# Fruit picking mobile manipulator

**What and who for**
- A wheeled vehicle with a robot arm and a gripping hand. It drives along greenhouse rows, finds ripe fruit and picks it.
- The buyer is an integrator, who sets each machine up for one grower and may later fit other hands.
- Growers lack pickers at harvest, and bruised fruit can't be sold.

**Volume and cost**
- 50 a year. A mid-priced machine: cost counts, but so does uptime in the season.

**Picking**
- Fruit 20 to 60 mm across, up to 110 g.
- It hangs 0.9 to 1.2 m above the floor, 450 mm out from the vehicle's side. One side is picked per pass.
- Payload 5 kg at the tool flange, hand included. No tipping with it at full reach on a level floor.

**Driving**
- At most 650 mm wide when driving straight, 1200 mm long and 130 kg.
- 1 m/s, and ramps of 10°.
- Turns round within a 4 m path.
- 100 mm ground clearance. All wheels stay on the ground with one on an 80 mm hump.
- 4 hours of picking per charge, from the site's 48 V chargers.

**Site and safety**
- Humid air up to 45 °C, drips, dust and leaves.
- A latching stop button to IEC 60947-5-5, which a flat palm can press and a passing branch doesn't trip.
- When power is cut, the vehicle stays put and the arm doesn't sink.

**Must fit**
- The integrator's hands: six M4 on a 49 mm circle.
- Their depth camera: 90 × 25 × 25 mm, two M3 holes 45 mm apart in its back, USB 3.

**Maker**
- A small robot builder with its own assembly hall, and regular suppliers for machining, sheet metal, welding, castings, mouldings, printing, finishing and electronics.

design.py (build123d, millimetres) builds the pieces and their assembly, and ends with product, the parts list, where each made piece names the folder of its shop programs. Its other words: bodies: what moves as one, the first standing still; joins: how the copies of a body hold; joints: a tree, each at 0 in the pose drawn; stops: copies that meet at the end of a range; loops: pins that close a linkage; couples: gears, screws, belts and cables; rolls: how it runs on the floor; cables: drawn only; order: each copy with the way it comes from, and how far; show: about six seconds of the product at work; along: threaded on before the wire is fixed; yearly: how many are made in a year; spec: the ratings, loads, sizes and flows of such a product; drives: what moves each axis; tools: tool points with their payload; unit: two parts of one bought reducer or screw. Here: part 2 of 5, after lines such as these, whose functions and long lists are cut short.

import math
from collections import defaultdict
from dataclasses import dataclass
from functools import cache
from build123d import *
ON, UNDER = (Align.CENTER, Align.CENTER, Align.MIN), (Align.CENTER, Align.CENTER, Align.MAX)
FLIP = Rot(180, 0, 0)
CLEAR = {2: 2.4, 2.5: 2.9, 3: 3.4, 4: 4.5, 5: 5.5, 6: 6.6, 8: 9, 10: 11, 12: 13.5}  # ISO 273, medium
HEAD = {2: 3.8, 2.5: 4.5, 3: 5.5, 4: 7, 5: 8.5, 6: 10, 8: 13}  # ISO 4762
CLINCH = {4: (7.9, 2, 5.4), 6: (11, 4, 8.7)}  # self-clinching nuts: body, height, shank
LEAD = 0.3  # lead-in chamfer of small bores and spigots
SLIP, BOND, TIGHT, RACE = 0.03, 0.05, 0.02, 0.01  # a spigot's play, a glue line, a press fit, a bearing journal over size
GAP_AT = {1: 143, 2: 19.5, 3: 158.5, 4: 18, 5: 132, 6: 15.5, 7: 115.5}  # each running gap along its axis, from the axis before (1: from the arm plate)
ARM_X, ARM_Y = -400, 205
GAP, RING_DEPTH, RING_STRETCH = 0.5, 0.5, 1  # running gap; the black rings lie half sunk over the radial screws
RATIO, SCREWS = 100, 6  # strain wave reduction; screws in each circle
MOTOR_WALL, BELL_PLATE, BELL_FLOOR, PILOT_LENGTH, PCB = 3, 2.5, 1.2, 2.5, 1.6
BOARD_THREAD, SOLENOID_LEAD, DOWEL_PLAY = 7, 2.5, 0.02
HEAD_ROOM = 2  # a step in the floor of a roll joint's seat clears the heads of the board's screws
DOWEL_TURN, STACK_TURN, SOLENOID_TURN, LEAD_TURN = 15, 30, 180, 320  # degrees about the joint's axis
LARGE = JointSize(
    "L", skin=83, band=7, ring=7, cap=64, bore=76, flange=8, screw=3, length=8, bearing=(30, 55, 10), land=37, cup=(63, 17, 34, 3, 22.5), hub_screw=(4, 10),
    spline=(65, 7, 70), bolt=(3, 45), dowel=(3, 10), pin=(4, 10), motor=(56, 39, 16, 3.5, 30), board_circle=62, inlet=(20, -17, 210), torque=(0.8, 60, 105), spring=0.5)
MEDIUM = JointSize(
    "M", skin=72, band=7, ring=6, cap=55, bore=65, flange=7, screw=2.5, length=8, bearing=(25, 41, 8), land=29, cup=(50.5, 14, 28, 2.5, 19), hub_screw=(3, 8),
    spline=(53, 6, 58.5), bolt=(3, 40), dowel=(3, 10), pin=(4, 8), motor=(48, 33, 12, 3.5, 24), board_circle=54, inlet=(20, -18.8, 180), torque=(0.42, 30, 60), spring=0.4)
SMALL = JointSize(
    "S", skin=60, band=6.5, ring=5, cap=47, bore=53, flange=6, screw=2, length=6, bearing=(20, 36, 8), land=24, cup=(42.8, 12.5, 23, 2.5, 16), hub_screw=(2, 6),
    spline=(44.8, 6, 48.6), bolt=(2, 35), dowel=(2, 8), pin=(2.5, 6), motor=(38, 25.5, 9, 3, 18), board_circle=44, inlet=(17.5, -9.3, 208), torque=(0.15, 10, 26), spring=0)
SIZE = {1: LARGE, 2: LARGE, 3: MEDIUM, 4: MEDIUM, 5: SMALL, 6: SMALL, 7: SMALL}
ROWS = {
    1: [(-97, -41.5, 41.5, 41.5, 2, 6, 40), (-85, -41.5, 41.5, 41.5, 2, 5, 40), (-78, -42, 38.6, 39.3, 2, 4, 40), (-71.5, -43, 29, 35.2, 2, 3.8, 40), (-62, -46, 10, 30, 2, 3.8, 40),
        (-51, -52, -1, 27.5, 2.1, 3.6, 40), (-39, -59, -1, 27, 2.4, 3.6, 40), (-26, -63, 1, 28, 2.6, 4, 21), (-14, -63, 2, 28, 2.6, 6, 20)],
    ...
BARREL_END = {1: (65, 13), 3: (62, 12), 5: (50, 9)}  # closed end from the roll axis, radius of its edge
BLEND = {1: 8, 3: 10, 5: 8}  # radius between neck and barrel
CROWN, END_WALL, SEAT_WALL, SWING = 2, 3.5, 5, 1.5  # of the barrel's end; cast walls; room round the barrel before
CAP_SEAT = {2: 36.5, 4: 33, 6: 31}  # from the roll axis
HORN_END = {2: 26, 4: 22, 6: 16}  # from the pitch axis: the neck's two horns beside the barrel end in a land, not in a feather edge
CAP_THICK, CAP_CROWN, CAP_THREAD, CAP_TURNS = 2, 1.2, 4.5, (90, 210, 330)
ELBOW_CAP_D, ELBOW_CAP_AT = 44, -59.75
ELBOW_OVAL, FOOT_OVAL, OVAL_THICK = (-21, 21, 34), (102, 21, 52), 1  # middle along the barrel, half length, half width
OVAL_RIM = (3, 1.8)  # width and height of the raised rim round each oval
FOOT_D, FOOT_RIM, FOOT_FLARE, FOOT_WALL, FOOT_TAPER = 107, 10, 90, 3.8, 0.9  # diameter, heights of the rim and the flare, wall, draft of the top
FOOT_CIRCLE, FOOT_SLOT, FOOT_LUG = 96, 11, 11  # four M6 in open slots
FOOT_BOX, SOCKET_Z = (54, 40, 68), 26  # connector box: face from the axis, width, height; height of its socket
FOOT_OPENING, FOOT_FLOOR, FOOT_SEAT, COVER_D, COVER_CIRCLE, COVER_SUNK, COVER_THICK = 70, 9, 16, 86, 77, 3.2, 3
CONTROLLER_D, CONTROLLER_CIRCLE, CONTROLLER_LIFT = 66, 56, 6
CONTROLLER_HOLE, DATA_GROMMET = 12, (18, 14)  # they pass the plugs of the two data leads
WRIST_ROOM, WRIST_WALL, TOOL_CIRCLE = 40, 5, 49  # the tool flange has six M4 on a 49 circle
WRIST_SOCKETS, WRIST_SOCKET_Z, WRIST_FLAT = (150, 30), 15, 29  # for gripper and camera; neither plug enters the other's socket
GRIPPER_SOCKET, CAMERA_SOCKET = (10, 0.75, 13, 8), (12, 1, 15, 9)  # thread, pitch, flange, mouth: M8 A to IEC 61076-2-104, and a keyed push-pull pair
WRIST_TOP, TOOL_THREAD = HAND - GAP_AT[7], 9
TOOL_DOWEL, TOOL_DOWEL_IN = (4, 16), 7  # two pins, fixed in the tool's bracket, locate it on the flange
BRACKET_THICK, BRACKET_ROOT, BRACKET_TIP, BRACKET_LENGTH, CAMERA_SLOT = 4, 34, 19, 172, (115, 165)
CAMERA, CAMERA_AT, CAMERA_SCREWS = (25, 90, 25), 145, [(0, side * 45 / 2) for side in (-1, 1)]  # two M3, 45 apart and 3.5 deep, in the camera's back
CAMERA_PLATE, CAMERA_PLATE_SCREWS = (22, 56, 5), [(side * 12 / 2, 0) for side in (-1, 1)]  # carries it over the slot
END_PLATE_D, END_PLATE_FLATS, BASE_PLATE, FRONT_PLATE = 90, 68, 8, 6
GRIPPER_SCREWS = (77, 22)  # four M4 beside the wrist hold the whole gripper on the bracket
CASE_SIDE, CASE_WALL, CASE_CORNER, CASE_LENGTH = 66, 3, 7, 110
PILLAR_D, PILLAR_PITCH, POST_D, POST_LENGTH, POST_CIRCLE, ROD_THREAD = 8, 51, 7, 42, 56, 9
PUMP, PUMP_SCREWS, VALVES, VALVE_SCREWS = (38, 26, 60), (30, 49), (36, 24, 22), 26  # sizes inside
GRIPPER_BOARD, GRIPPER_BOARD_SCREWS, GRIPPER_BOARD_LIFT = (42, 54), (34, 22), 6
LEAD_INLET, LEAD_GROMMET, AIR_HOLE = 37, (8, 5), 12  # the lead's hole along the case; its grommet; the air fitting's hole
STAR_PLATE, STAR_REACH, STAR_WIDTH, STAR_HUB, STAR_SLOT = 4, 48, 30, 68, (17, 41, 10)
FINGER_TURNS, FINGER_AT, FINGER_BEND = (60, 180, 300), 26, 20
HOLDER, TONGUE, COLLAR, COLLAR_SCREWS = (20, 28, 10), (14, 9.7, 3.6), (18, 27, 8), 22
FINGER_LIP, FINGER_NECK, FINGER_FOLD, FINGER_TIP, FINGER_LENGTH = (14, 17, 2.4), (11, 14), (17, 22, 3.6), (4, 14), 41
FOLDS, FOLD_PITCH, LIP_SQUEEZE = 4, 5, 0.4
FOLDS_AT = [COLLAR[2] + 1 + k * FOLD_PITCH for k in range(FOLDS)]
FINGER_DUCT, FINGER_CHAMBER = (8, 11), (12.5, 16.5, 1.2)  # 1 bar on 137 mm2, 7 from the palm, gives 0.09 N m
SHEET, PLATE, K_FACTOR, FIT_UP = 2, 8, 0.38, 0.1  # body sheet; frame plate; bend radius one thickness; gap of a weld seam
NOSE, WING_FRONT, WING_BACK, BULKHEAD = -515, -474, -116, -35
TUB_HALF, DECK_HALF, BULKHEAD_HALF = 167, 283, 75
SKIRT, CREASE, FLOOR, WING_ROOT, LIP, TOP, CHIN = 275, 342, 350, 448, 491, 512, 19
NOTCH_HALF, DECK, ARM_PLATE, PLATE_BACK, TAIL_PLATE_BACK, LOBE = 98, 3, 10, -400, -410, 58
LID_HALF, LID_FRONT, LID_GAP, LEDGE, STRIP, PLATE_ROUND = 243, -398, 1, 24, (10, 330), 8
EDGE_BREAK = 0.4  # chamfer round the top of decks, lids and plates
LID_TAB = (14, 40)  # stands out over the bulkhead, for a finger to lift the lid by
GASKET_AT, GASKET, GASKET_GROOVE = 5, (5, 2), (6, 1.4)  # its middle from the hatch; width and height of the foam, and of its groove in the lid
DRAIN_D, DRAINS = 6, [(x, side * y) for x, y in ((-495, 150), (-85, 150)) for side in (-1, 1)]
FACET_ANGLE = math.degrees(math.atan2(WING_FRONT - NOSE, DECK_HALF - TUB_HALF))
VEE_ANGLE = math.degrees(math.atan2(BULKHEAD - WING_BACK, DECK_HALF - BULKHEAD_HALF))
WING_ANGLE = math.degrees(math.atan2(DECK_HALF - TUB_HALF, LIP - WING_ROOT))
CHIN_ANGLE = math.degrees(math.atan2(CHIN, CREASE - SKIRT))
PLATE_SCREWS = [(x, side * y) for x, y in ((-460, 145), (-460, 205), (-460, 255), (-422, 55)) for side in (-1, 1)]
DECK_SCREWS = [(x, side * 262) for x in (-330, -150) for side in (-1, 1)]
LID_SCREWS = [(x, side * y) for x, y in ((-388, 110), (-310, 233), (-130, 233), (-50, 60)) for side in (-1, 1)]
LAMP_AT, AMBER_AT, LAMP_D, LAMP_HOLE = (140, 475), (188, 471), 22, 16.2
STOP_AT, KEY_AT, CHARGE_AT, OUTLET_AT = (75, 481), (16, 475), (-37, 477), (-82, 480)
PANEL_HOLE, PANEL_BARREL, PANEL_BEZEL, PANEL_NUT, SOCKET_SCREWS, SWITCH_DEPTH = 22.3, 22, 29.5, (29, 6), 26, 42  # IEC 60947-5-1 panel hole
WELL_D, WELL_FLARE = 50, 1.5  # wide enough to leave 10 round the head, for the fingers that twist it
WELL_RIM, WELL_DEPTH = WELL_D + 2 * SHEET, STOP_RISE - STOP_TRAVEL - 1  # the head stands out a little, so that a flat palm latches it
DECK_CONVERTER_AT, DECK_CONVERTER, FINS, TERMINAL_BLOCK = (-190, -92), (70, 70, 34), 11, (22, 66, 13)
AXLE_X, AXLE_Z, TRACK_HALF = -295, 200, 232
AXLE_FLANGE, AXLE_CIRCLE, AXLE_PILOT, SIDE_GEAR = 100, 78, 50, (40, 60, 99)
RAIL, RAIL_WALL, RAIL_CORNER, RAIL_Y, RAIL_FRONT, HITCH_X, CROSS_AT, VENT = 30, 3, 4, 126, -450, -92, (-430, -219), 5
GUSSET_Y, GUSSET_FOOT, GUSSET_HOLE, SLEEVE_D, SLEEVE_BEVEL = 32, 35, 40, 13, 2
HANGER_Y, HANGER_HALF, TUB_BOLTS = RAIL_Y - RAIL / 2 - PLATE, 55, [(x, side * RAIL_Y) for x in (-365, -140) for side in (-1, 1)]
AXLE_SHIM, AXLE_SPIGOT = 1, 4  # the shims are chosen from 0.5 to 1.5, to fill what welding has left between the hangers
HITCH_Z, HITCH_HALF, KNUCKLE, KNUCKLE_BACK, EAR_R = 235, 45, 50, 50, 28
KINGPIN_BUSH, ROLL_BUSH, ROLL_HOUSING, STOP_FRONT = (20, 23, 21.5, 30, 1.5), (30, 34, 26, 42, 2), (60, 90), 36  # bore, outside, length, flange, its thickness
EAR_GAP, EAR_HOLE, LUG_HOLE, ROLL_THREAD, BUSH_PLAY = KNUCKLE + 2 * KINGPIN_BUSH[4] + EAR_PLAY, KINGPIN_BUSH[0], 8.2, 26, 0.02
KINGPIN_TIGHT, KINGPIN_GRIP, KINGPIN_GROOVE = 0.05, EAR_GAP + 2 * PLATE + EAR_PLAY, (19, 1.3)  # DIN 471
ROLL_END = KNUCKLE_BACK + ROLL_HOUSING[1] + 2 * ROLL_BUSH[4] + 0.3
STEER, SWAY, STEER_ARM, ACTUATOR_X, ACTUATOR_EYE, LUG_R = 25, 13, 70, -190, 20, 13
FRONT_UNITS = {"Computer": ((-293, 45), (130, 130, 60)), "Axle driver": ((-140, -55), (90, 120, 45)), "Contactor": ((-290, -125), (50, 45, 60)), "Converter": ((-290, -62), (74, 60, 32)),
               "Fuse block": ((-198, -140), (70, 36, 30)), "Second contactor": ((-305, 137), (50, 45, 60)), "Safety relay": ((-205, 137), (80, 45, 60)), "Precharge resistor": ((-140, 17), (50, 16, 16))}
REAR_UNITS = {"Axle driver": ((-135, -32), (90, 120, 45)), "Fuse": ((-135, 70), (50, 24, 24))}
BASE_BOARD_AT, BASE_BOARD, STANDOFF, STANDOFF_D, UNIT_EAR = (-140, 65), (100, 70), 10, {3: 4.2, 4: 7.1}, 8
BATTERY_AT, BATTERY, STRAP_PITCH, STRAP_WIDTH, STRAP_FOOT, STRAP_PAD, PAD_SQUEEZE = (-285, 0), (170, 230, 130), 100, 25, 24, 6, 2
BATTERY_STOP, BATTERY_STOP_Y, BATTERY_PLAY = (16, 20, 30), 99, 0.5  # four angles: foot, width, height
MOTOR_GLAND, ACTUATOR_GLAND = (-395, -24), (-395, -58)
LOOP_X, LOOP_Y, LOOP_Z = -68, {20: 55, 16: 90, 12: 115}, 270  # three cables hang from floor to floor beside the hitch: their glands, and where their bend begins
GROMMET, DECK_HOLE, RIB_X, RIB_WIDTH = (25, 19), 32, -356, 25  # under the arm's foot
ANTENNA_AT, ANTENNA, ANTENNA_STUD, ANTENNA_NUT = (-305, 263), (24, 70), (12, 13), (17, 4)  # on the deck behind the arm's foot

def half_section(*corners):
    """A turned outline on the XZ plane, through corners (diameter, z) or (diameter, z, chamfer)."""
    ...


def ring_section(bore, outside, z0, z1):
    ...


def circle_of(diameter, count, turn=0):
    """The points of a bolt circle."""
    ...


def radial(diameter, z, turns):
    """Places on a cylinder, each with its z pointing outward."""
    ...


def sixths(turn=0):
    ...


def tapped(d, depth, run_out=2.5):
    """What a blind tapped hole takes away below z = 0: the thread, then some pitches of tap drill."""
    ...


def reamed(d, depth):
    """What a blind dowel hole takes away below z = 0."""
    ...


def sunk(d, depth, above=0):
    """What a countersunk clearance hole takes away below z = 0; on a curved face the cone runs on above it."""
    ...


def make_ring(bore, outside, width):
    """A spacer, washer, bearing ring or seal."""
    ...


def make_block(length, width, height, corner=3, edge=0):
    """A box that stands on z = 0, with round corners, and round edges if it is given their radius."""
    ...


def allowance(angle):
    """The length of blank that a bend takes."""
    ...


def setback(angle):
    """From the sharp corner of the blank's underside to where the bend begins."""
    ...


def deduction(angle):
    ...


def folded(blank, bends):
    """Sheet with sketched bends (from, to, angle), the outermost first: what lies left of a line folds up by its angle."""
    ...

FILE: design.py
# ================================================================ arm: links
def smooth(rows, count):
    """Rows at even steps, on curves that pass through the given ones and never overshoot them."""
    steps = [math.hypot(b[0] - a[0], max(abs(v - u) for u, v in zip(a[1:4], b[1:4]))) for a, b in zip(rows, rows[1:])]
    rates = [[(v - u) / h for u, v in zip(a, b)] for a, b, h in zip(rows, rows[1:], steps)]
    slopes = [rates[0], *([2 * p * q / (p + q) if p * q > 0 else 0 for p, q in zip(a, b)] for a, b in zip(rates, rates[1:])), rates[-1]]
    out = []
    for i in range(count):
        s, k = i * sum(steps) / (count - 1), 0
        while k < len(steps) - 1 and s > steps[k]:
            s, k = s - steps[k], k + 1
        t, h = s / steps[k], steps[k]
        out.append([(1 + 2 * t) * (1 - t) ** 2 * a + t * (1 - t) ** 2 * h * p + t * t * (3 - 2 * t) * b + t * t * (t - 1) * h * q for a, b, p, q in zip(rows[k], rows[k + 1], slopes[k], slopes[k + 1])])
    return out


def oval(z, y0, y1, half, n):
    """The section of a link at z: a superellipse from y0 to y1, in a right and a left half."""
    turns = [(math.sin(k * math.pi / 12), math.cos(k * math.pi / 12)) for k in range(13)]
    reach = [(abs(u) ** n + abs(v) ** n) ** (-1 / n) for u, v in turns]
    right = [(half * u * r, (y0 + y1) / 2 - (y1 - y0) / 2 * v * r, z) for (u, v), r in zip(turns, reach)]
    left, way = [(-x, y, z) for x, y, z in reversed(right)], Vector(half * math.pi / 12, 0, 0)
    return Wire([Edge.make_spline(points, ways, parameters=list(range(13)), scale=False) for points, ways in ((right, (way, -way)), (left, (-way, way)))])


@cache
def link_skin(k):
    """The flowing outside of link k."""
    return Solid.make_loft([oval(*row[:5]) for row in smooth(ROWS[k], 26)])


@cache
def barrel(k, hollow=False):
    """The pitch joint's barrel on link k, or the room cast in it: about Y, open at +y and crowned at its closed end."""
    s, (end, edge) = SIZE[k + 1], BARREL_END[k]
    r, end, mouth = s.skin / 2 - hollow * SEAT_WALL, end - hollow * END_WALL, GAP_AT[k + 1] - s.band
    with BuildPart() as part:
        with BuildSketch(Plane.YZ) as half:
            with BuildLine():
                Polyline((-end - CROWN, 0), (mouth, 0), (mouth, r), (-end, r))
                TangentArc((-end - CROWN, 0), (-end, r), tangent=(0, 1))
            make_face()
            fillet(half.vertices().group_by(Axis.Y)[-1].sort_by(Axis.X)[0], edge - hollow * SEAT_WALL)
        revolve(axis=Axis.Y)
    return part.part


def along_y(y):
    """A frame on a link's pitch axis, its z along +y."""
    return Pos(0, y, 0) * Rot(-90, 0, 0)


@cache
def link_body(k):
    """Link k before it is hollowed: the odd ones end in a barrel, the even ones begin with a round head."""
    if k % 2:
        with BuildPart() as part:
            add(link_skin(k))
            add(barrel(k))
            fillet(part.edges().filter_by(GeomType.BSPLINE).filter_by(lambda e: e.bounding_box().min.Z > -SIZE[k + 1].skin / 2 - 2), BLEND[k])
        return part.part
    start = link_skin(k).faces().sort_by(Axis.Z)[0]
    head = Face.revolve(start.edges().sort_by(Axis.X)[-1], 180, Axis.Y)
    return Solid(Shell([head, *(link_skin(k).faces() - [start])])).fix()


@cache
def link_room(k):
    """What the sand core leaves free: a second loft, one wall further in, and the room in the barrel."""
    fine, rows = smooth(ROWS[k], 300), []
    for z, *_, n, wall, most in smooth(ROWS[k], 26):
        near = [(r, math.sqrt(wall**2 - (r[0] - z) ** 2)) for r in fine if abs(r[0] - z) < wall]
        rows.append((z, max(r[1] + d for r, d in near), min(r[2] - d for r, d in near), min(most, *(r[3] - d for r, d in near)), n))
    with BuildPart() as room:
        add(Solid.make_loft([oval(*row) for row in rows]))
        if k % 2:
            add(barrel(k, hollow=True))
        else:
            with Locations(along_y(GAP_AT[k] + GAP + 3)):
                Cylinder(SIZE[k].skin / 2 + SWING + 3.5, 40, align=UNDER, mode=Mode.SUBTRACT)
    return room.part


@cache
def seat(s, depth, turn):
    """What is machined out of a link's mouth at z = 0: the step for the black ring, the bore, and the radial screw holes."""
    step = s.skin - 2 * RING_DEPTH
    with BuildPart() as outside:
        revolve(ring_section(step, s.skin + 4, -s.rebate, 1), Axis.Z)
    with BuildPart() as inside:
        revolve(half_section((0, 1), (s.bore + 2 * LEAD + 2, 1), (s.bore, -LEAD), (s.bore, -depth), (0, -depth)), Axis.Z)
    with BuildPart() as holes:
        with Locations(*radial(step, -s.edge, sixths(turn))):
            add(sunk(s.screw, 5, RING_DEPTH + 0.1))  # the countersink nicks the edge of the step
    return outside.part, inside.part, holes.part


@cache
def make_barrel_link(k):
    """Links 1, 3 and 5: a collar on the roll joint's flange, a neck, and the barrel of the next pitch joint."""
    s = SIZE[k]
    with BuildPart() as link:
        add(link_body(k))
        add(link_room(k), mode=Mode.SUBTRACT)
        with Locations(Pos(0, 0, ROWS[k][0][0]) * FLIP):
            for cut in seat(s, s.flange, STACK_TURN):
                add(cut, mode=Mode.SUBTRACT)
        with Locations(along_y(GAP_AT[k + 1] - s.band)):
            for cut in seat(s, s.depth, 0):
                add(cut, mode=Mode.SUBTRACT)
        if k == 3:
            with Locations(along_y(0)):
                Cylinder(ELBOW_CAP_D / 2, 2 * BARREL_END[k][0], align=UNDER, mode=Mode.SUBTRACT)
    return link.part


@cache
def make_head_link(k):
    """Links 2, 4 and 6: a head on the pitch joint's flange, a neck, and the sleeve of the next roll joint."""
    s, after, cap = SIZE[k], SIZE[k + 1], CAP_SEAT[k] - GAP_AT[k]
    with BuildPart() as link:
        add(link_body(k))
        add(link_room(k), mode=Mode.SUBTRACT)
        with Locations(Pos(0, 0, ROWS[k][-1][0])):
            for cut in seat(after, after.depth, 0):
                add(cut, mode=Mode.SUBTRACT)
            Cylinder(after.head_room / 2, after.depth + HEAD_ROOM, align=UNDER, mode=Mode.SUBTRACT)
        with Locations(along_y(GAP_AT[k])):
            add(head_cut(s, cap), mode=Mode.SUBTRACT)
        with Locations((0, GAP_AT[k] + GAP, HORN_END[k])):
            Box(s.skin + 2 * SWING, GAP_AT[k], HORN_END[k], align=(Align.CENTER, Align.MAX, Align.MAX), mode=Mode.SUBTRACT)
    return link.part


def head_cut(s, cap):
    """What is machined out of a head, in its joint's frame: the flange's recess, the cable well, the cap's seat, and the screw and dowel holes."""
    swing = s.skin + 2 * SWING
    with BuildPart() as cut:
        revolve(half_section((0, -30), (swing, -30), (swing, GAP), (s.bore + 2 * LEAD, GAP), (s.bore, GAP + LEAD), (s.bore, s.face), (s.well, s.face),
                             (s.well, cap), (s.cap + 0.4, cap), (s.cap + 0.4, cap + 10), (0, cap + 10)), Axis.Z)
        with Locations((0, 0, s.face + s.grip)), PolarLocations(s.out_circle / 2, SCREWS):
            Cylinder(CLEAR[s.screw] / 2, s.grip + 1, align=UNDER)
            Cylinder(HEAD[s.screw] / 2 + 0.25, cap - s.face, align=ON)
        with Locations(*[Pos(*circle_of(s.out_circle, 1, a)[0], cap) for a in CAP_TURNS]):
            add(tapped(2, CAP_THREAD))
        with Locations(*[Pos(x, y, s.face) * FLIP for x, y in s.head_dowels]):
            add(reamed(s.pin[0] + DOWEL_PLAY, s.pin_depth))
    return cut.part


@cache
def make_black_cap(s):
    with BuildPart() as cap:
        with BuildSketch(Plane.XZ):
            with BuildLine():
                Polyline((s.well / 2, CAP_THICK + CAP_CROWN), (0, CAP_THICK + CAP_CROWN), (0, 0), (s.cap / 2, 0), (s.cap / 2, CAP_THICK))
                TangentArc((s.well / 2, CAP_THICK + CAP_CROWN), (s.cap / 2, CAP_THICK), tangent=(1, 0))
            make_face()
        revolve(axis=Axis.Z)
        with Locations(*[Pos(*circle_of(s.out_circle, 1, a)[0], CAP_THICK) for a in CAP_TURNS]):
            add(sunk(2, CAP_THICK, 1.5), mode=Mode.SUBTRACT)
    return cap.part


@cache
def make_elbow_cap():
    with BuildPart() as cap:
        revolve(half_section((0, 0), (ELBOW_CAP_D - BOND, 0, LEAD), (ELBOW_CAP_D - BOND, END_WALL, LEAD), (ELBOW_CAP_D / 2, END_WALL + 0.6), (0, END_WALL + 0.6)), Axis.Z)
    return cap.part


def oval_cone(plane, height, size, shares, rim=0):
    """Outlines an oval plate on a barrel: it widens from the barrel's axis outward, by shares of the plate's width."""
    middle, length, width = size
    with BuildPart() as cone:
        for offset, share in zip((0, height), shares):
            with BuildSketch(plane.offset(offset)):
                with Locations((0, middle)):
                    Ellipse(share * width + rim, length + rim)
        loft()
    return cone.part


@cache
def make_elbow_oval():
    """A flat field in a raised rim."""
    cone, bore, barrel_at = (Plane.XY, 40, ELBOW_OVAL, (0.7, 1.3)), MEDIUM.skin + 2 * BOND, along_y(ELBOW_OVAL[0] - 30)
    with BuildPart() as oval_plate:
        add(oval_cone(*cone, OVAL_RIM[0]))
        add(barrel_at * make_ring(bore, bore + 2 * OVAL_RIM[1], 60), mode=Mode.INTERSECT)
        add(oval_cone(*cone) & barrel_at * make_ring(bore + 2 * OVAL_THICK, 2 * bore, 60), mode=Mode.SUBTRACT)
    return oval_plate.part


@cache
def flare(wall=0):
    """The turned shape of the foot, or what lies one wall inside it."""
    rim, r, top = FOOT_D / 2 - wall, LARGE.skin / 2 - wall, GAP_AT[1] - LARGE.band
    with BuildPart() as part:
        with BuildSketch(Plane.XZ):
            with BuildLine():
                Polyline((r + FOOT_TAPER, FOOT_FLARE), (r, top), (0, top), (0, 0), (rim, 0))
                Spline((rim, 0), (rim - 0.5, FOOT_RIM), (r + 6.5, 46), (r + FOOT_TAPER, FOOT_FLARE), tangents=((-0.02, 1), (-0.02, 1)))
            make_face()
        revolve(axis=Axis.Z)
    return part.part


@cache
def foot_body():
    """The foot as it is cast: the flare, the connector box and four open slots for the screws."""
    with BuildPart() as part:
        add(flare())
        with BuildSketch():
            with Locations((FOOT_BOX[0] + 2.5 - 15, 0)):
                RectangleRounded(30, FOOT_BOX[1] + 3, 6)
        extrude(amount=FOOT_BOX[2], taper=1.2)
        with BuildSketch(Plane.XY.offset(FOOT_LUG + 1)):
            with PolarLocations(FOOT_CIRCLE / 2 + 5, 4, 45):
                SlotCenterToCenter(10, FOOT_SLOT)
        extrude(amount=GAP_AT[1], mode=Mode.SUBTRACT)
    return part.part


@cache
def foot_room():
    """What the foot's sand core leaves free."""
    with BuildPart() as room:
        add(flare(FOOT_WALL))
        with BuildSketch():
            with Locations((FOOT_BOX[0] - 4 - 12, 0)):
                RectangleRounded(24, FOOT_BOX[1] - 8, 3)
        extrude(amount=FOOT_BOX[2] - 4)
        with BuildSketch():
            with PolarLocations(FOOT_CIRCLE / 2 + 5, 4, 45):
                SlotCenterToCenter(10, FOOT_SLOT + 2 * FOOT_WALL + 1)
        extrude(amount=GAP_AT[1], mode=Mode.SUBTRACT)
        top, cored = GAP_AT[1] - LARGE.band, LARGE.bore - 3
        revolve(half_section((cored, top + 1), (FOOT_D, top + 1), (FOOT_D, top - 2 * FOOT_SEAT), (cored, top - FOOT_SEAT)), Axis.Z, mode=Mode.SUBTRACT)
        split(bisect_by=Plane.XY.offset(FOOT_FLOOR))
        Cylinder(FOOT_OPENING / 2, FOOT_FLOOR + 1, align=ON)
    return room.part


@cache
def make_foot():
    with BuildPart() as foot:
        add(foot_body())
        split(bisect_by=Plane.YZ.offset(FOOT_BOX[0]), keep=Keep.BOTTOM)
        add(foot_room(), mode=Mode.SUBTRACT)
        with Locations((0, 0, GAP_AT[1] - LARGE.band)):
            for cut in seat(LARGE, LARGE.depth, 0):
                add(cut, mode=Mode.SUBTRACT)
        Cylinder(COVER_D / 2 + 0.2, COVER_SUNK, align=ON, mode=Mode.SUBTRACT)
        with PolarLocations(COVER_CIRCLE / 2, 4):
            Cylinder(3 / 2, FOOT_FLOOR, align=ON, mode=Mode.SUBTRACT)
        with Locations((0, 0, FOOT_LUG)), PolarLocations(FOOT_CIRCLE / 2, 4, 45):
            Cylinder(CLEAR[6] / 2, FOOT_LUG, align=UNDER, mode=Mode.SUBTRACT)
            Cylinder(HEAD[6] / 2 + 0.25, 2, align=ON, mode=Mode.SUBTRACT)
        with Locations(*radial(2 * FOOT_BOX[0], SOCKET_Z, [0])):
            Cylinder(16 / 2, 6, align=UNDER, mode=Mode.SUBTRACT)  # M16 x 1.5, for the power socket
    return foot.part


@cache
def make_foot_oval():
    """A flat field in a raised rim."""
    cone = (Plane.YZ, -50, FOOT_OVAL, (0.6, 1.2))
    with BuildPart() as oval_plate:
        add(oval_cone(*cone, OVAL_RIM[0]))
        add(flare(-BOND - OVAL_RIM[1]), mode=Mode.INTERSECT)
        add(flare(-BOND), mode=Mode.SUBTRACT)
        add(oval_cone(*cone) - flare(-BOND - OVAL_THICK), mode=Mode.SUBTRACT)
    return oval_plate.part


@cache
def make_foot_cover():
    with BuildPart() as cover:
        with BuildSketch():
            Circle(COVER_D / 2)
            Circle(DATA_GROMMET[0] / 2, mode=Mode.SUBTRACT)
            with PolarLocations(CONTROLLER_CIRCLE / 2, 4, 45):
                Circle(3 / 2, mode=Mode.SUBTRACT)
        extrude(amount=COVER_THICK)
        with Locations(FLIP), PolarLocations(COVER_CIRCLE / 2, 4):
            add(sunk(3, COVER_THICK), mode=Mode.SUBTRACT)
    return cover.part


@cache
def make_controller_board():
    with BuildPart() as board:
        with BuildSketch():
            Circle(CONTROLLER_D / 2)
            Circle(CONTROLLER_HOLE / 2, mode=Mode.SUBTRACT)
            with PolarLocations(CONTROLLER_CIRCLE / 2, 4, 45):
                Circle(3.2 / 2, mode=Mode.SUBTRACT)
        extrude(amount=PCB)
    return board.part


TOOL_DOWELS = circle_of(TOOL_CIRCLE, 2, 90)


@cache
def make_wrist_end():
    """The tool flange: a cup on the last joint's output."""
    s, step, floor = SMALL, SMALL.skin - 2 * RING_DEPTH, WRIST_TOP - WRIST_WALL
    with BuildPart() as wrist:
        revolve(half_section((s.bore, GAP, LEAD), (step, GAP), (step, GAP + s.rebate), (s.skin, GAP + s.rebate), (s.skin, WRIST_TOP, 1), (0, WRIST_TOP),
                             (0, floor), (WRIST_ROOM, floor), (WRIST_ROOM, s.face), (s.bore, s.face)), Axis.Z)
        with Locations(*radial(step, s.out_row, sixths(STACK_TURN))):
            add(sunk(s.screw, 5, RING_DEPTH + 0.1), mode=Mode.SUBTRACT)
        with Locations((0, 0, WRIST_TOP)), PolarLocations(TOOL_CIRCLE / 2, SCREWS):
            add(tapped(4, TOOL_THREAD), mode=Mode.SUBTRACT)
        with Locations((0, 0, WRIST_TOP)), Locations(*TOOL_DOWELS):
            add(reamed(TOOL_DOWEL[0] + DOWEL_PLAY, TOOL_DOWEL_IN + 1), mode=Mode.SUBTRACT)
        for turn, (d, _, flange, _) in zip(WRIST_SOCKETS, (GRIPPER_SOCKET, CAMERA_SOCKET)):
            with Locations(*radial(2 * WRIST_FLAT, WRIST_SOCKET_Z, [turn])):
                Cylinder((flange + 1) / 2, 2, align=ON, mode=Mode.SUBTRACT)
                Cylinder(d / 2, 12, align=UNDER, mode=Mode.SUBTRACT)  # tapped for the socket
    return wrist.part


@cache
def make_round_socket(thread, flange, mate):
    """A circular panel socket; its flange seats on z = 0."""
    with BuildPart() as socket:
        revolve(half_section((0, -11), (thread - 2.5, -11), (thread - 2.5, -9), (thread, -9, 0.5), (thread, 0), (flange, 0), (flange, 3, 0.4), (mate, 3), (mate, -4), (0, -4)), Axis.Z)
    return socket.part


@cache
def make_round_plug(mate, length):
    """Its straight cable plug, screwed or pushed home."""
    with BuildPart() as plug:
        revolve(half_section((0, -3.5), (mate, -3.5, 0.4), (mate, 3), (mate + 3, 3), (mate + 3, 0.45 * length, 0.5), (mate + 1, 0.45 * length), (mate, 0.8 * length), (0.7 * mate, length), (0, length)), Axis.Z)
    return plug.part


# ================================================================ tool
@cache
def make_camera_bracket():
    """Screwed to the tool flange; its ears carry the gripper."""
    ears = end_plate()
    with BuildPart() as bracket:
        with BuildSketch() as outline:
            Polygon((0, -BRACKET_ROOT), (BRACKET_LENGTH, -BRACKET_TIP), (BRACKET_LENGTH, BRACKET_TIP), (0, BRACKET_ROOT), align=None)
            fillet(outline.vertices().group_by(Axis.X)[-1], 3)
            add(ears)
            with Locations(*grid(*GRIPPER_SCREWS)):
                Circle(CLEAR[4] / 2, mode=Mode.SUBTRACT)
            with Locations(*TOOL_DOWELS):
                Circle((TOOL_DOWEL[0] + BOND) / 2, mode=Mode.SUBTRACT)
            with Locations((sum(CAMERA_SLOT) / 2, 0)):
                SlotOverall(CAMERA_SLOT[1] - CAMERA_SLOT[0], CLEAR[4], mode=Mode.SUBTRACT)
        extrude(amount=BRACKET_THICK)
        with Locations((0, 0, BRACKET_THICK)), PolarLocations(TOOL_CIRCLE / 2, SCREWS):
            add(sunk(4, BRACKET_THICK), mode=Mode.SUBTRACT)
    return bracket.part


@cache
def make_camera_plate():
    with BuildPart() as plate:
        add(make_block(*CAMERA_PLATE, corner=6))
        with Locations(*CAMERA_PLATE_SCREWS):
            Hole(4 / 2)
        with Locations(FLIP), Locations(*CAMERA_SCREWS):
            add(sunk(3, CAMERA_PLATE[2]), mode=Mode.SUBTRACT)
    return plate.part


def grid(x_pitch, y_pitch):
    """The four corners of a hole pattern."""
    return [(i * x_pitch / 2, j * y_pitch / 2) for i in (-1, 1) for j in (-1, 1)]


def end_plate():
    with BuildSketch() as outline:
        Circle(END_PLATE_D / 2)
        Rectangle(END_PLATE_D + 2, END_PLATE_FLATS, mode=Mode.INTERSECT)
    return outline.sketch

@cache
def make_base_plate():
    with BuildPart() as plate:
        extrude(end_plate(), BASE_PLATE)
        with Locations(*grid(*GRIPPER_SCREWS)):
            Hole(4 / 2)
        with Locations(*TOOL_DOWELS):
            Hole((TOOL_DOWEL[0] + DOWEL_PLAY) / 2)
        with Locations(*grid(*GRIPPER_BOARD_SCREWS)):
            Hole(3 / 2)
        with Locations(FLIP), Locations(*grid(PILLAR_PITCH, PILLAR_PITCH)):
            add(sunk(4, BASE_PLATE), mode=Mode.SUBTRACT)
    return plate.part


@cache
def make_front_plate():
    with BuildPart() as plate:
        extrude(end_plate(), FRONT_PLATE)
        Hole(AIR_HOLE / 2)
        with Locations(*grid(PILLAR_PITCH, PILLAR_PITCH)):
            Hole(CLEAR[4] / 2)
        with GridLocations(1, VALVE_SCREWS, 1, 2):
            Hole(CLEAR[3] / 2)
        with Locations(FLIP), PolarLocations(POST_CIRCLE / 2, 3):
            add(sunk(4, FRONT_PLATE), mode=Mode.SUBTRACT)
    return plate.part


def pump_screws():
    """On the case's -y wall, each with its z pointing outward."""
    return [Pos(x, -CASE_SIDE / 2, CASE_LENGTH / 2 + z) * Rot(90, 0, 0) for x, z in grid(*PUMP_SCREWS)]


@cache
def make_gripper_case():
    with BuildPart() as case:
        with BuildSketch():
            RectangleRounded(CASE_SIDE, CASE_SIDE, CASE_CORNER)
            RectangleRounded(CASE_SIDE - 2 * CASE_WALL, CASE_SIDE - 2 * CASE_WALL, CASE_CORNER - CASE_WALL, mode=Mode.SUBTRACT)
        extrude(amount=CASE_LENGTH)
        with Locations(*pump_screws()):
            add(sunk(3, CASE_WALL), mode=Mode.SUBTRACT)
        with Locations(*radial(CASE_SIDE, LEAD_INLET, [180])):
            Cylinder(LEAD_GROMMET[0] / 2, CASE_WALL, align=UNDER, mode=Mode.SUBTRACT)
    return case.part


@cache
def make_rod(d, length):
    """A pillar or post, tapped M4 at both ends."""
    with BuildPart() as rod:
        revolve(half_section((0, 0), (d, 0, LEAD), (d, length, LEAD), (0, length)), Axis.Z)
        with Locations(Pos(0, 0, length), FLIP):
            add(tapped(4, ROD_THREAD), mode=Mode.SUBTRACT)
    return rod.part


@cache
def make_star_plate():
    """The fingers slide in its slots, to suit the fruit."""
    inner, outer, width = STAR_SLOT
    with BuildPart() as plate:
        with BuildSketch():
            Circle(STAR_HUB / 2)
            with PolarLocations(STAR_REACH / 2, 3, FINGER_TURNS[0]):
                RectangleRounded(STAR_REACH, STAR_WIDTH, 8)
            with PolarLocations((inner + outer) / 2, 3, FINGER_TURNS[0]):
                RectangleRounded(outer - inner, width, 2, mode=Mode.SUBTRACT)
            with PolarLocations(POST_CIRCLE / 2, 3):
                Circle(CLEAR[4] / 2, mode=Mode.SUBTRACT)
        extrude(amount=STAR_PLATE)
    return plate.part


@cache
def make_finger_holder():
    """Its tongue runs in the star plate's slot; the air fitting screws through it."""
    with BuildPart() as holder:
        with BuildSketch():
            RectangleRounded(*HOLDER[:2], 3)
        extrude(amount=HOLDER[2])
        with BuildSketch():
            RectangleRounded(*TONGUE[:2], 2.5)
        extrude(amount=-TONGUE[2])
        Hole(5 / 2)
        with GridLocations(1, COLLAR_SCREWS, 1, 2):
            Hole(CLEAR[2] / 2)
            Cylinder(HEAD[2] / 2 + 0.35, 3, align=ON, mode=Mode.SUBTRACT)
    return holder.part


@cache
def make_finger_collar():
    """Squeezes the finger's lip onto the holder."""
    with BuildPart() as collar:
        with BuildSketch():
            RectangleRounded(*COLLAR[:2], 3)
            RectangleRounded(FINGER_NECK[0] + 0.2, FINGER_NECK[1] + 0.2, 3.6, mode=Mode.SUBTRACT)
            with GridLocations(1, COLLAR_SCREWS, 1, 2):
                Circle(2 / 2, mode=Mode.SUBTRACT)
        extrude(amount=COLLAR[2])
        with BuildSketch():
            RectangleRounded(FINGER_LIP[0] + 0.6, FINGER_LIP[1] + 0.6, 5.3)
        extrude(amount=FINGER_LIP[2] - LIP_SQUEEZE, mode=Mode.SUBTRACT)
    return collar.part


@cache
def finger_room():
    """The air room: a duct behind the palm, and a chamber that fills each fold."""
    with BuildPart() as room:
        with BuildSketch():
            RectangleRounded(*FINGER_DUCT, 2)
        extrude(amount=FOLDS_AT[-1] + FINGER_FOLD[2])
        with Locations(*[((FINGER_CHAMBER[0] - FINGER_DUCT[0]) / 2 - 0.2, 0, z + (FINGER_FOLD[2] - FINGER_CHAMBER[2]) / 2) for z in FOLDS_AT]):
            add(make_block(*FINGER_CHAMBER, corner=4.5, edge=0.5))
    return room.part


@cache
def finger_body():
    """A bellows on the back, and at -x a thick palm that does not stretch: so air curls it inward."""
    knuckle, palm = COLLAR[2] + FOLDS * FOLD_PITCH + 1, -FINGER_NECK[0] / 2
    with BuildPart() as body:
        with BuildSketch():
            RectangleRounded(*FINGER_LIP[:2], 5)
        extrude(amount=FINGER_LIP[2])
        with BuildSketch():
            RectangleRounded(*FINGER_NECK, 3.5)
        extrude(amount=knuckle)
        with BuildSketch(Plane.XY.offset(knuckle)):
            with Locations((palm + FINGER_NECK[0] / 2 + 1, 0)):
                RectangleRounded(FINGER_NECK[0] + 4, FINGER_FOLD[1] - 3, 4)
        with BuildSketch(Plane.XY.offset(FINGER_LENGTH)):
            with Locations((palm + FINGER_TIP[0] / 2 - 1, 0)):
                RectangleRounded(*FINGER_TIP, 1.5)
        loft()
        with Locations(*[(palm + FINGER_FOLD[0] / 2 - 1, 0, z) for z in FOLDS_AT]):
            add(make_block(*FINGER_FOLD, corner=6, edge=1.2))
        with Locations((palm + 0.1, 0, FOLDS_AT[0] - 0.5)):
            add(make_block(2.6, FINGER_DUCT[1] + 2, knuckle - FOLDS_AT[0] + 1, corner=1))
    return body.part


@cache
def make_finger():
    with BuildPart() as finger:
        add(finger_body())
        add(finger_room(), mode=Mode.SUBTRACT)
    return finger.part


@cache
def make_oblong_board(size, screws):
    with BuildPart() as board:
        with BuildSketch():
            RectangleRounded(*size, 3)
            with Locations(*grid(*screws)):
                Circle(3.2 / 2, mode=Mode.SUBTRACT)
        extrude(amount=PCB)
    return board.part


# Bought for the tool.
@cache
def make_camera():
    with BuildPart() as camera:
        with BuildSketch():
            SlotOverall(CAMERA[1], CAMERA[0], rotation=90)
        extrude(amount=CAMERA[2])
        fillet(camera.edges().group_by(Axis.Z)[0], 2)
        with BuildSketch(Plane.XY.offset(CAMERA[2])):
            SlotOverall(CAMERA[1] - 2, CAMERA[0] - 2, rotation=90)
        extrude(amount=-1, mode=Mode.SUBTRACT)
        with Locations(*CAMERA_SCREWS):
            Cylinder(3 / 2, 3.5, align=ON, mode=Mode.SUBTRACT)
    return camera.part


@cache
def make_camera_glass():
    with BuildPart() as glass:
        with BuildSketch(Plane.XY.offset(CAMERA[2] - 1)):
            SlotOverall(CAMERA[1] - 2, CAMERA[0] - 2, rotation=90)
        extrude(amount=1.2)
        with Locations(*[(0, y, CAMERA[2]) for y in (-32, -17, 12, 33)]):
            Cylinder(4, 1, align=ON, mode=Mode.SUBTRACT)  # colour camera, left imager, projector, right imager
    return glass.part


@cache
def make_air_pump():
    """Stands on its foot plate at y = 0: the motor below, the head with two spouts above."""
    width, depth, length = PUMP
    with BuildPart() as pump:
        with Locations((0, 3, 0)):
            Box(width, 6, length)
        with Locations((0, depth / 2 + 1, -length / 2)):
            Cylinder(depth / 2 - 1, length / 2, align=ON)
        with Locations((0, depth / 2, 0)):
            Box(depth, depth, length / 2 - 4, align=ON)
        with Locations(*[Pos(x, depth, 8) * Rot(-90, 0, 0) for x in (-7, 7)]):
            Cylinder(1.6, 5, align=ON)
        with Locations(*[Pos(x, 0, z) * Rot(-90, 0, 0) for x, z in grid(*PUMP_SCREWS)]):
            Cylinder(3 / 2, 6, align=ON, mode=Mode.SUBTRACT)
    return pump.part


@cache
def make_valve_block():
    """Hangs under z = 0; its outlet is the M5 port in the middle."""
    with BuildPart() as block:
        Box(VALVES[0], VALVE_SCREWS + 8, 9, align=UNDER)
        with GridLocations(VALVES[0] / 2, 1, 2, 1):
            Box(VALVES[0] / 2 - 3, VALVES[1] - 6, VALVES[2], align=UNDER)
        Cylinder(5 / 2, 7, align=UNDER, mode=Mode.SUBTRACT)
        with GridLocations(1, VALVE_SCREWS, 1, 2):
            Cylinder(3 / 2, 8, align=UNDER, mode=Mode.SUBTRACT)
    return block.part


@cache
def make_branch_fitting():
    """Three push-in ports on one M5 stem."""
    with BuildPart() as fitting:
        revolve(half_section((2, -5), (5, -5, 0.4), (5, 0), (10, 0), (10, FRONT_PLATE + 14, 1), (0, FRONT_PLATE + 14), (0, FRONT_PLATE + 9), (2, FRONT_PLATE + 9)), Axis.Z)
        with Locations(*radial(2, FRONT_PLATE + 8, FINGER_TURNS)):
            add(make_ring(4, 9, 10))
    return fitting.part


@cache
def make_air_fitting():
    with BuildPart() as fitting:
        with BuildSketch():
            RegularPolygon(10 / 2, 6, major_radius=False)
        extrude(amount=5)
        revolve(half_section((0, -8), (5, -8, 0.4), (5, 0), (9.5, 0), (9.5, 12, 0.5), (0, 12)), Axis.Z)
        Hole(2.5 / 2)
        with Locations((0, 0, 3)):
            Cylinder(4 / 2, 9, align=ON, mode=Mode.SUBTRACT)
    return fitting.part


# ================================================================ carrier: tubs and decks
# A blank's underside is the tub's outside; its y is the height, unrolled.
def facet_inside(y):
    """x where sheet at this distance from the middle meets the inside of a nose facet."""
    a = math.radians(FACET_ANGLE)
    return NOSE + (y - TUB_HALF) * math.tan(a) + (SHEET + FIT_UP) / math.cos(a)


def vee_inside(y):
    """x where it meets the inside of the bulkhead's V."""
    a = math.radians(VEE_ANGLE)
    return BULKHEAD - (y - BULKHEAD_HALF) * math.tan(a) - (SHEET + FIT_UP) / math.cos(a)


def both_sides(points):
    """An outline from its half at +y."""
    return [*points, *[(x, -y) for x, y in reversed(points)]]


def side_blank():
    nose, chin = NOSE + SHEET + FIT_UP, NOSE + CHIN + SHEET + 2 * FIT_UP
    root = WING_ROOT - deduction(-WING_ANGLE) / 2
    lip = root + math.hypot(DECK_HALF - TUB_HALF, LIP - WING_ROOT) - (deduction(-WING_ANGLE) + deduction(WING_ANGLE)) / 2
    top, half, inner = lip + TOP - LIP - deduction(WING_ANGLE) / 2, allowance(WING_ANGLE) / 2, TUB_HALF + SHEET
    back = vee_inside(TUB_HALF - SHEET * math.sin(math.radians(VEE_ANGLE)))
    with BuildSketch() as blank:
        Polygon((chin, SKIRT), (back, SKIRT), (back, root - 2 * half), (vee_inside(inner), root - half), (vee_inside(inner), root + half), (vee_inside(DECK_HALF), lip - half), (vee_inside(DECK_HALF), top),
                (facet_inside(DECK_HALF), top), (facet_inside(DECK_HALF), lip - half), (facet_inside(inner), root + half), (facet_inside(inner), root - half),
                (nose, root - half), (nose, CREASE), align=None)
        with Locations((AXLE_X, SKIRT)):
            RectangleRounded(2 * NOTCH_HALF, 2 * (FLOOR - SKIRT), 4, mode=Mode.SUBTRACT)
    return blank.sketch, [((facet_inside(DECK_HALF), lip), (vee_inside(DECK_HALF), lip), WING_ANGLE), ((facet_inside(inner), root), (vee_inside(inner), root), -WING_ANGLE)]


@cache
def make_right_side():
    return folded(*side_blank())


@cache
def make_left_side():
    with BuildPart() as side:
        add(mirror(make_right_side(), Plane.YZ, mode=Mode.PRIVATE))
    return side.part


def end_blank(controls):
    """The nose or tail: a chin below, and a facet on each side."""
    edge, line, crease = TUB_HALF - setback(FACET_ANGLE), TUB_HALF - deduction(FACET_ANGLE) / 2, CREASE + deduction(CHIN_ANGLE) / 2
    tip, low = on_facet(DECK_HALF), CREASE + deduction(CHIN_ANGLE) - math.hypot(CHIN, CREASE - SKIRT)
    half = [(edge, low), (edge, WING_ROOT), (edge + allowance(FACET_ANGLE), WING_ROOT), (tip, LIP), (tip, TOP)]
    with BuildSketch() as blank:
        Polygon(*half, *[(-u, z) for u, z in reversed(half)], align=None)
        with Locations(STOP_AT):
            Circle(WELL_RIM / 2 + FIT_UP, mode=Mode.SUBTRACT)
        if controls:
            with Locations(*[(side * u, z) for u, z in (LAMP_AT, (on_facet(AMBER_AT[0]), AMBER_AT[1])) for side in (-1, 1)]):
                Circle(LAMP_HOLE / 2, mode=Mode.SUBTRACT)
            with Locations(KEY_AT, CHARGE_AT, OUTLET_AT):
                Circle(PANEL_HOLE / 2, mode=Mode.SUBTRACT)
            with Locations(CHARGE_AT, OUTLET_AT), Locations(*grid(SOCKET_SCREWS, SOCKET_SCREWS)):
                Circle(CLEAR[3] / 2, mode=Mode.SUBTRACT)
    return blank.sketch, [((line, TOP), (line, WING_ROOT), FACET_ANGLE), ((-line, WING_ROOT), (-line, TOP), FACET_ANGLE), ((edge, crease), (-edge, crease), CHIN_ANGLE)]


def on_facet(y):
    return TUB_HALF + (y - TUB_HALF) / math.cos(math.radians(FACET_ANGLE)) - deduction(FACET_ANGLE)


@cache
def make_nose():
    return folded(*end_blank(True))


@cache
def make_tail():
    return folded(*end_blank(False))


def bulkhead_blank():
    line = BULKHEAD_HALF - deduction(VEE_ANGLE) / 2
    wall, tip = (BULKHEAD_HALF + (y - BULKHEAD_HALF) / math.cos(math.radians(VEE_ANGLE)) - deduction(VEE_ANGLE) for y in (TUB_HALF, DECK_HALF))
    half = [(wall, SKIRT), (wall, WING_ROOT), (tip, LIP), (tip, TOP)]
    with BuildSketch() as blank:
        Polygon(*half, *[(-u, z) for u, z in reversed(half)], align=None)
    return blank.sketch, [((line, TOP), (line, SKIRT), VEE_ANGLE), ((-line, SKIRT), (-line, TOP), VEE_ANGLE)]


@cache
def make_bulkhead():
    return folded(*bulkhead_blank())


def unit_screws(middle, size):
    """The screws in a unit's ears: two for a small one, four for a large one."""
    spread = (-size[1] / 2 + 12, size[1] / 2 - 12) if size[1] > 80 else (0,)
    return [(middle[0] + side * (size[0] / 2 + UNIT_EAR), middle[1] + y) for side in (-1, 1) for y in spread]


def about(middle, points):
    return [(middle[0] + x, middle[1] + y) for x, y in points]


BASE_BOARD_SCREWS = (BASE_BOARD[0] - 8, BASE_BOARD[1] - 8)
STRAP_SCREWS = about(BATTERY_AT, grid(STRAP_PITCH, BATTERY[1] + 2 * SHEET + STRAP_FOOT + 4))
FOOT_SCREWS = about((ARM_X, ARM_Y), circle_of(FOOT_CIRCLE, 4, 45))


def floor_glands(front):
    """Thread and place of each gland in a floor."""
    return [(16, MOTOR_GLAND), *[(12, ACTUATOR_GLAND)] * front, *[(d, (LOOP_X, y if front else -y)) for d, y in LOOP_Y.items()]]


@cache
def make_floor(front):
    half = TUB_HALF - SHEET - FIT_UP
    with BuildPart() as floor:
        with BuildSketch():
            Polygon(*both_sides([(BULKHEAD - SHEET - FIT_UP, BULKHEAD_HALF - 0.5), (vee_inside(half), half), (NOSE + SHEET + FIT_UP, half)]), align=None)
            with Locations(*TUB_BOLTS):
                Circle(CLEAR[8] / 2, mode=Mode.SUBTRACT)
            with Locations(*DRAINS):
                Circle(DRAIN_D / 2, mode=Mode.SUBTRACT)
            for d, at in floor_glands(front):
                with Locations(at):
                    Circle(d / 2 + 0.15, mode=Mode.SUBTRACT)
            with Locations(*[at for unit in (FRONT_UNITS if front else REAR_UNITS).values() for at in unit_screws(*unit)]):
                Circle(STANDOFF_D[4] / 2, mode=Mode.SUBTRACT)
            with Locations(*(about(BASE_BOARD_AT, grid(*BASE_BOARD_SCREWS)) if front else STRAP_SCREWS)):
                Circle((STANDOFF_D[3] if front else 6) / 2, mode=Mode.SUBTRACT)
        extrude(amount=SHEET)
    return floor.part


def plan():
    """A half's outline from above."""
    with BuildSketch() as outline:
        Polygon(*both_sides([(BULKHEAD, BULKHEAD_HALF), (WING_BACK, DECK_HALF), (WING_FRONT, DECK_HALF), (NOSE, TUB_HALF)]), align=None)
    return outline.sketch


@cache
def hatch(front, wider=0):
    """The opening under a lid, or a line that runs round it."""
    half, across = LID_HALF - LEDGE, LEDGE + 4
    with BuildSketch() as opening:
        Polygon(*both_sides([(BULKHEAD - across, BULKHEAD_HALF), (vee_inside(half) - across, half), (LID_FRONT + LEDGE, half)]), align=None)
        if front:
            with Locations((ARM_X, ARM_Y)):
                Circle(LOBE + 14, mode=Mode.SUBTRACT)
        fillet(opening.vertices(), 6)
        if wider:
            offset(amount=wider)
    return opening.sketch


def gasket_band(front, width):
    outer, inner = hatch(front, GASKET_AT + width / 2), hatch(front, GASKET_AT - width / 2)
    with BuildSketch() as band:
        add(outer)
        add(inner, mode=Mode.SUBTRACT)
    return band.sketch


@cache
def make_gasket(front):
    """The lid lands on the rim, and squeezes the foam by 30%."""
    band = gasket_band(front, GASKET[0])
    with BuildPart() as gasket:
        extrude(band, GASKET[1])
    return gasket.part


@cache
def make_rim(front):
    """Welded into the top of the tub: deck, lid and arm are screwed to it."""
    opening = hatch(front)
    with BuildPart() as rim:
        with BuildSketch():
            offset(plan(), -SHEET - FIT_UP, kind=Kind.INTERSECTION)
            add(opening, mode=Mode.SUBTRACT)
            with Locations(*DECK_SCREWS, *LID_SCREWS):
                Circle(CLINCH[4][2] / 2, mode=Mode.SUBTRACT)
            with Locations(*PLATE_SCREWS, *FOOT_SCREWS * front):
                Circle(CLINCH[6][2] / 2, mode=Mode.SUBTRACT)
            if front:
                with Locations((ARM_X, ARM_Y)):
                    Circle(GROMMET[0] / 2, mode=Mode.SUBTRACT)
                with Locations(ANTENNA_AT):
                    Circle(CLEAR[ANTENNA_STUD[0]] / 2, mode=Mode.SUBTRACT)
        extrude(amount=SHEET)
    return rim.part


@cache
def make_arm_rib():
    """Stands across the wing behind the arm's foot, and leads its load down to the floor. Its corners clear the seams."""
    inset = SHEET + FIT_UP
    wall, edge, rise, floor, top = TUB_HALF - inset, DECK_HALF - inset, inset * math.tan(math.radians(WING_ANGLE) / 2), FLOOR + inset, TOP - inset
    with BuildPart() as rib:
        with BuildSketch() as outline:
            Polygon((wall - RIB_WIDTH, floor), (wall, floor), (wall, WING_ROOT + rise), (edge, LIP + rise), (edge, top), (wall - RIB_WIDTH / 2, top), (wall - RIB_WIDTH, WING_ROOT), align=None)
            chamfer([*outline.vertices().group_by(Axis.X)[-1], outline.vertices().sort_by_distance((wall, floor, 0))[0]], 4)
        extrude(amount=SHEET)
    return rib.part


def hatch_outline(front, gap):
    """What the lid takes of the deck."""
    with BuildSketch() as outline:
        with Locations((LID_FRONT + gap, 0)):
            Rectangle(-2 * LID_FRONT, 2 * (LID_HALF - gap), align=(Align.MIN, Align.CENTER))
        if front:
            with Locations((ARM_X, ARM_Y)):
                Circle(LOBE + 2 + gap, mode=Mode.SUBTRACT)
    return outline.sketch


def top_outline(plate):
    return plate.faces().sort_by(Axis.Z)[-1].outer_wire().edges()


@cache
def make_deck(front):
    with BuildPart() as deck:
        with BuildSketch():
            add(plan())
            add(hatch_outline(front, 0), mode=Mode.SUBTRACT)
            with Locations(*PLATE_SCREWS, *FOOT_SCREWS * front):
                Circle(CLEAR[6] / 2, mode=Mode.SUBTRACT)
            if front:
                with Locations((ARM_X, ARM_Y)):
                    Circle(DECK_HOLE / 2, mode=Mode.SUBTRACT)
                with Locations(ANTENNA_AT):
                    Circle(CLEAR[ANTENNA_STUD[0]] / 2, mode=Mode.SUBTRACT)
        extrude(amount=DECK)
        chamfer(top_outline(deck), EDGE_BREAK)
        with Locations(*[(x, y, DECK) for x, y in DECK_SCREWS]):
            add(sunk(4, DECK), mode=Mode.SUBTRACT)
    return deck.part


def lid_blank(front):
    with BuildSketch() as blank:
        add(plan())
        add(hatch_outline(front, LID_GAP), mode=Mode.INTERSECT)
        with Locations((BULKHEAD, 0)):
            RectangleRounded(2 * LID_TAB[0], LID_TAB[1], 6)
        if front:
            with Locations(*unit_screws(DECK_CONVERTER_AT, DECK_CONVERTER)):
                Circle(CLINCH[4][2] / 2, mode=Mode.SUBTRACT)
    return blank.sketch


@cache
def make_lid(front):
    blank, groove = lid_blank(front), gasket_band(front, GASKET_GROOVE[0])
    with BuildPart() as lid:
        extrude(blank, DECK)
        chamfer(top_outline(lid), EDGE_BREAK)
        extrude(groove, GASKET_GROOVE[1], mode=Mode.SUBTRACT)
        with Locations(*[(x, y, DECK) for x, y in LID_SCREWS]):
            add(sunk(4, DECK), mode=Mode.SUBTRACT)
    return lid.part


@cache
def make_end_plate(front):
    """The thick plate across the nose, which carries the arm, or across the tail."""
    with BuildPart() as plate:
        with BuildSketch():
            add(plan())
            split(bisect_by=Plane.YZ.offset(PLATE_BACK if front else TAIL_PLATE_BACK), keep=Keep.BOTTOM)
            if front:
                with Locations((ARM_X, ARM_Y)):
                    Circle(LOBE)
                    Circle(DECK_HOLE / 2, mode=Mode.SUBTRACT)
                with Locations(*FOOT_SCREWS):
                    Circle(CLEAR[6] / 2, mode=Mode.SUBTRACT)
        extrude(amount=ARM_PLATE)
        if front:
            fillet(top_outline(plate).filter_by(lambda e: e.center().X < WING_FRONT), PLATE_ROUND)
        chamfer(top_outline(plate).filter_by(lambda e: e.center().X > WING_FRONT or not front), EDGE_BREAK)
        with Locations(*[(x, y, ARM_PLATE) for x, y in PLATE_SCREWS]):
            add(sunk(6, ARM_PLATE), mode=Mode.SUBTRACT)
    return plate.part


@cache
def make_buffer_strip():
    with BuildPart() as strip:
        Box(*STRIP, ARM_PLATE, align=ON)
    return strip.part


@cache
def make_stop_well():
    """Sinks the stop button, so that a passing branch does not trip it. Its rounded mouth lies flush in the nose or the tail."""
    floor = WELL_DEPTH + SHEET
    with BuildPart() as well:
        revolve(half_section((WELL_D, 0), (WELL_RIM, 0), (WELL_RIM, floor, 0.5), (PANEL_HOLE, floor), (PANEL_HOLE, WELL_DEPTH), (WELL_D, WELL_DEPTH)), Axis.Z)
        fillet(well.edges().filter_by(GeomType.CIRCLE).group_by(Axis.Z)[0].sort_by(SortBy.RADIUS)[0], WELL_FLARE)
    return well.part


def strap_blank():
    """A hat over the battery: screwed down to the floor, it squeezes the foam pad by a third."""
    half = BATTERY[1] / 2 + 1
    shoulder = half - deduction(-90) / 2
    heel = shoulder + BATTERY[2] + STRAP_PAD - PAD_SQUEEZE - (deduction(-90) + deduction(90)) / 2
    toe = heel + STRAP_FOOT + SHEET - deduction(90) / 2
    with BuildSketch() as blank:
        RectangleRounded(STRAP_WIDTH, 2 * toe, 3)
        with GridLocations(1, 2 * (toe - (half + SHEET + STRAP_FOOT - STRAP_SCREWS[1][1])), 1, 2):
            Circle(CLEAR[6] / 2, mode=Mode.SUBTRACT)
    return blank.sketch, [((-side * STRAP_WIDTH / 2, side * y), (side * STRAP_WIDTH / 2, side * y), angle) for y, angle in ((heel, 90), (shoulder, -90)) for side in (-1, 1)]


def make_strap_pad():
    return make_block(STRAP_WIDTH, BATTERY[1] - 10, STRAP_PAD)


@cache
def make_battery_strap():
    return folded(*strap_blank())


def stop_blank():
    """An angle on the floor, whose upright at x = 0 stops the battery in the driving direction."""
    foot, width, height = BATTERY_STOP
    line = -deduction(90) / 2
    with BuildSketch() as blank:
        with Locations((-foot, 0)):
            RectangleRounded(foot + height - deduction(90), width, 3, align=(Align.MIN, Align.CENTER))
    return blank.sketch, [((line, width / 2), (line, -width / 2), 90)]


@cache
def make_battery_stop():
    return folded(*stop_blank())


# ================================================================ carrier: frames and hitch
@cache
def make_box_tube(length, holes=(), bevel=0):
    """Lies along x from 0. Its holes may be bevelled for a weld on both faces."""
    with BuildPart() as tube:
        with BuildSketch(Plane.YZ):
            RectangleRounded(RAIL, RAIL, RAIL_CORNER)
            RectangleRounded(RAIL - 2 * RAIL_WALL, RAIL - 2 * RAIL_WALL, RAIL_CORNER - RAIL_WALL, mode=Mode.SUBTRACT)
        extrude(amount=length)
        for x, d in holes:
            with Locations((x, 0, 0)):
                Hole(d / 2)
                if bevel:
                    with Locations(Pos(), FLIP), Locations((0, 0, RAIL / 2)):
                        Cone(d / 2, d / 2 + bevel, bevel, align=UNDER, mode=Mode.SUBTRACT)
    return tube.part


def make_rail():
    return make_box_tube(HITCH_X - PLATE - RAIL_FRONT, tuple((x - RAIL_FRONT, SLEEVE_D + 2 * FIT_UP) for x, y in TUB_BOLTS if y > 0), SLEEVE_BEVEL)


def make_rail_sleeve():
    """Keeps a tub bolt from crushing the rail."""
    return make_ring(CLEAR[8], SLEEVE_D, RAIL)


def make_cross_member():
    return make_box_tube(2 * RAIL_Y - RAIL, ((RAIL_Y - RAIL / 2, VENT),))


def make_actuator_post():
    return make_box_tube(FLOOR - RAIL - HITCH_Z + RAIL)


@cache
def make_hanger():
    """The axle lies on its origin. The axle housing passes it freely, and is centred in the gear case."""
    with BuildPart() as hanger:
        with BuildSketch():
            Rectangle(2 * HANGER_HALF, FLOOR - AXLE_Z - 4, align=(Align.CENTER, Align.MIN))
            Circle(HANGER_HALF)
            Circle(AXLE_PILOT / 2 + 1, mode=Mode.SUBTRACT)
            with PolarLocations(AXLE_CIRCLE / 2, 4, 45):
                Circle(CLEAR[8] / 2, mode=Mode.SUBTRACT)
            with Locations((0, HANGER_HALF + 30)):
                SlotOverall(HANGER_HALF, 36, mode=Mode.SUBTRACT)
        extrude(amount=PLATE)
    return hanger.part


@cache
def make_axle_shim():
    with BuildPart() as shim:
        with BuildSketch():
            Circle(AXLE_FLANGE / 2)
            Circle(AXLE_PILOT / 2 + 1, mode=Mode.SUBTRACT)
            with PolarLocations(AXLE_CIRCLE / 2, 4, 45):
                Circle(CLEAR[8] / 2, mode=Mode.SUBTRACT)
        extrude(amount=AXLE_SHIM)
    return shim.part


@cache
def make_hitch_plate(front):
    """Closes the rails' ends; the hitch lies on its origin."""
    top, wide = FLOOR - HITCH_Z - 1, RAIL_Y + RAIL / 2 + 5
    half = [(HITCH_HALF, -HITCH_HALF), (HITCH_HALF, HITCH_HALF), (wide, top - RAIL - 4), (wide, top)]
    with BuildPart() as plate:
        with BuildSketch() as outline:
            Polygon(*half, *[(-y, z) for y, z in reversed(half)], align=None)
            fillet(outline.vertices(), 4)
            if not front:
                Circle(ROLL_HOUSING[0] / 2 + 0.15, mode=Mode.SUBTRACT)
        extrude(amount=PLATE)
    return plate.part


@cache
def make_gusset():
    """Between hitch plate and cross member: it takes the moment that one half puts on the other."""
    plate, cross, top = HITCH_X - PLATE, CROSS_AT[1] + RAIL / 2, FLOOR - RAIL_CORNER - 1
    with BuildPart() as gusset:
        with BuildSketch():
            Polygon((plate, HITCH_Z - GUSSET_FOOT), (plate, top), (cross, top), (cross, FLOOR - RAIL + RAIL_CORNER), align=None)
            with Locations((plate - GUSSET_HOLE, top - GUSSET_HOLE)):
                Circle(GUSSET_HOLE / 2, mode=Mode.SUBTRACT)
        extrude(amount=PLATE)
    return gusset.part


@cache
def make_tongue(reach, root, radius, hole):
    """An ear or lug: a round end about its pin, and a root that is welded on at -x."""
    with BuildPart() as tongue:
        with BuildSketch():
            Polygon((-reach, -root), (0, -radius), (0, radius), (-reach, root), align=None)
            Circle(radius)
            Circle(hole / 2, mode=Mode.SUBTRACT)
        extrude(amount=PLATE)
    return tongue.part


def make_hitch_ear():
    return make_tongue(-HITCH_X, HITCH_HALF - 6, EAR_R, EAR_HOLE)


def make_post_lug():
    return make_tongue(ACTUATOR_X - CROSS_AT[1] - RAIL / 2, LUG_R, LUG_R, LUG_HOLE)


def make_steering_lug():
    return make_tongue(STEER_ARM - KNUCKLE / 2, KNUCKLE / 2 - 6, LUG_R, LUG_HOLE)


@cache
def make_knuckle():
    """Its z is the roll axis; the kingpin passes along x."""
    shaft = ROLL_BUSH[0] - SLIP
    with BuildPart() as knuckle:
        with Locations((0, 0, -KNUCKLE / 2)):
            Box(KNUCKLE, KNUCKLE, KNUCKLE_BACK + KNUCKLE / 2, align=ON)
        revolve(half_section((0, KNUCKLE_BACK), (shaft, KNUCKLE_BACK), (shaft, ROLL_END, 1), (0, ROLL_END)), Axis.Z)
        Cylinder(KINGPIN_BUSH[1] / 2, KNUCKLE, rotation=(0, 90, 0), mode=Mode.SUBTRACT)
        with Locations((0, 0, ROLL_END)):
            add(tapped(12, ROLL_THREAD), mode=Mode.SUBTRACT)
    return knuckle.part


@cache
def make_roll_housing(stock=0):
    """With stock in its bore, it is the piece as it is welded in."""
    (outside, length), seat = ROLL_HOUSING, ROLL_BUSH[1] - 2 * stock
    with BuildPart() as housing:
        revolve(half_section((seat, 0, 0.5 + stock), (outside, 0, 1), (outside, length, 1), (seat, length, 0.5 + stock)), Axis.Z)
    return housing.part


@cache
def make_sway_stop():
    """One lies on the roll housing and one under it; the knuckle's corners meet them at the end of the roll."""
    with BuildPart() as stop:
        Box(-HITCH_X - STOP_FRONT, KNUCKLE, PLATE, align=(Align.MIN, Align.CENTER, Align.MIN))
    return stop.part


@cache
def make_kingpin():
    """Only the land under its head is tight, in the lower ear; the journal is f7, and slides through the bushes."""
    land, pin, grip, (groove, width) = EAR_HOLE + KINGPIN_TIGHT, KINGPIN_BUSH[0] - SLIP, KINGPIN_GRIP, KINGPIN_GROOVE
    with BuildPart() as kingpin:
        revolve(half_section((0, 3), (28, 3, 0.5), (28, 0), (land, 0), (land, 1 - PLATE), (pin, -PLATE), (pin, -grip), (groove, -grip), (groove, -grip - width), (pin, -grip - width),
                             (pin, -grip - 5, 1), (0, -grip - 5)), Axis.Z)
    return kingpin.part
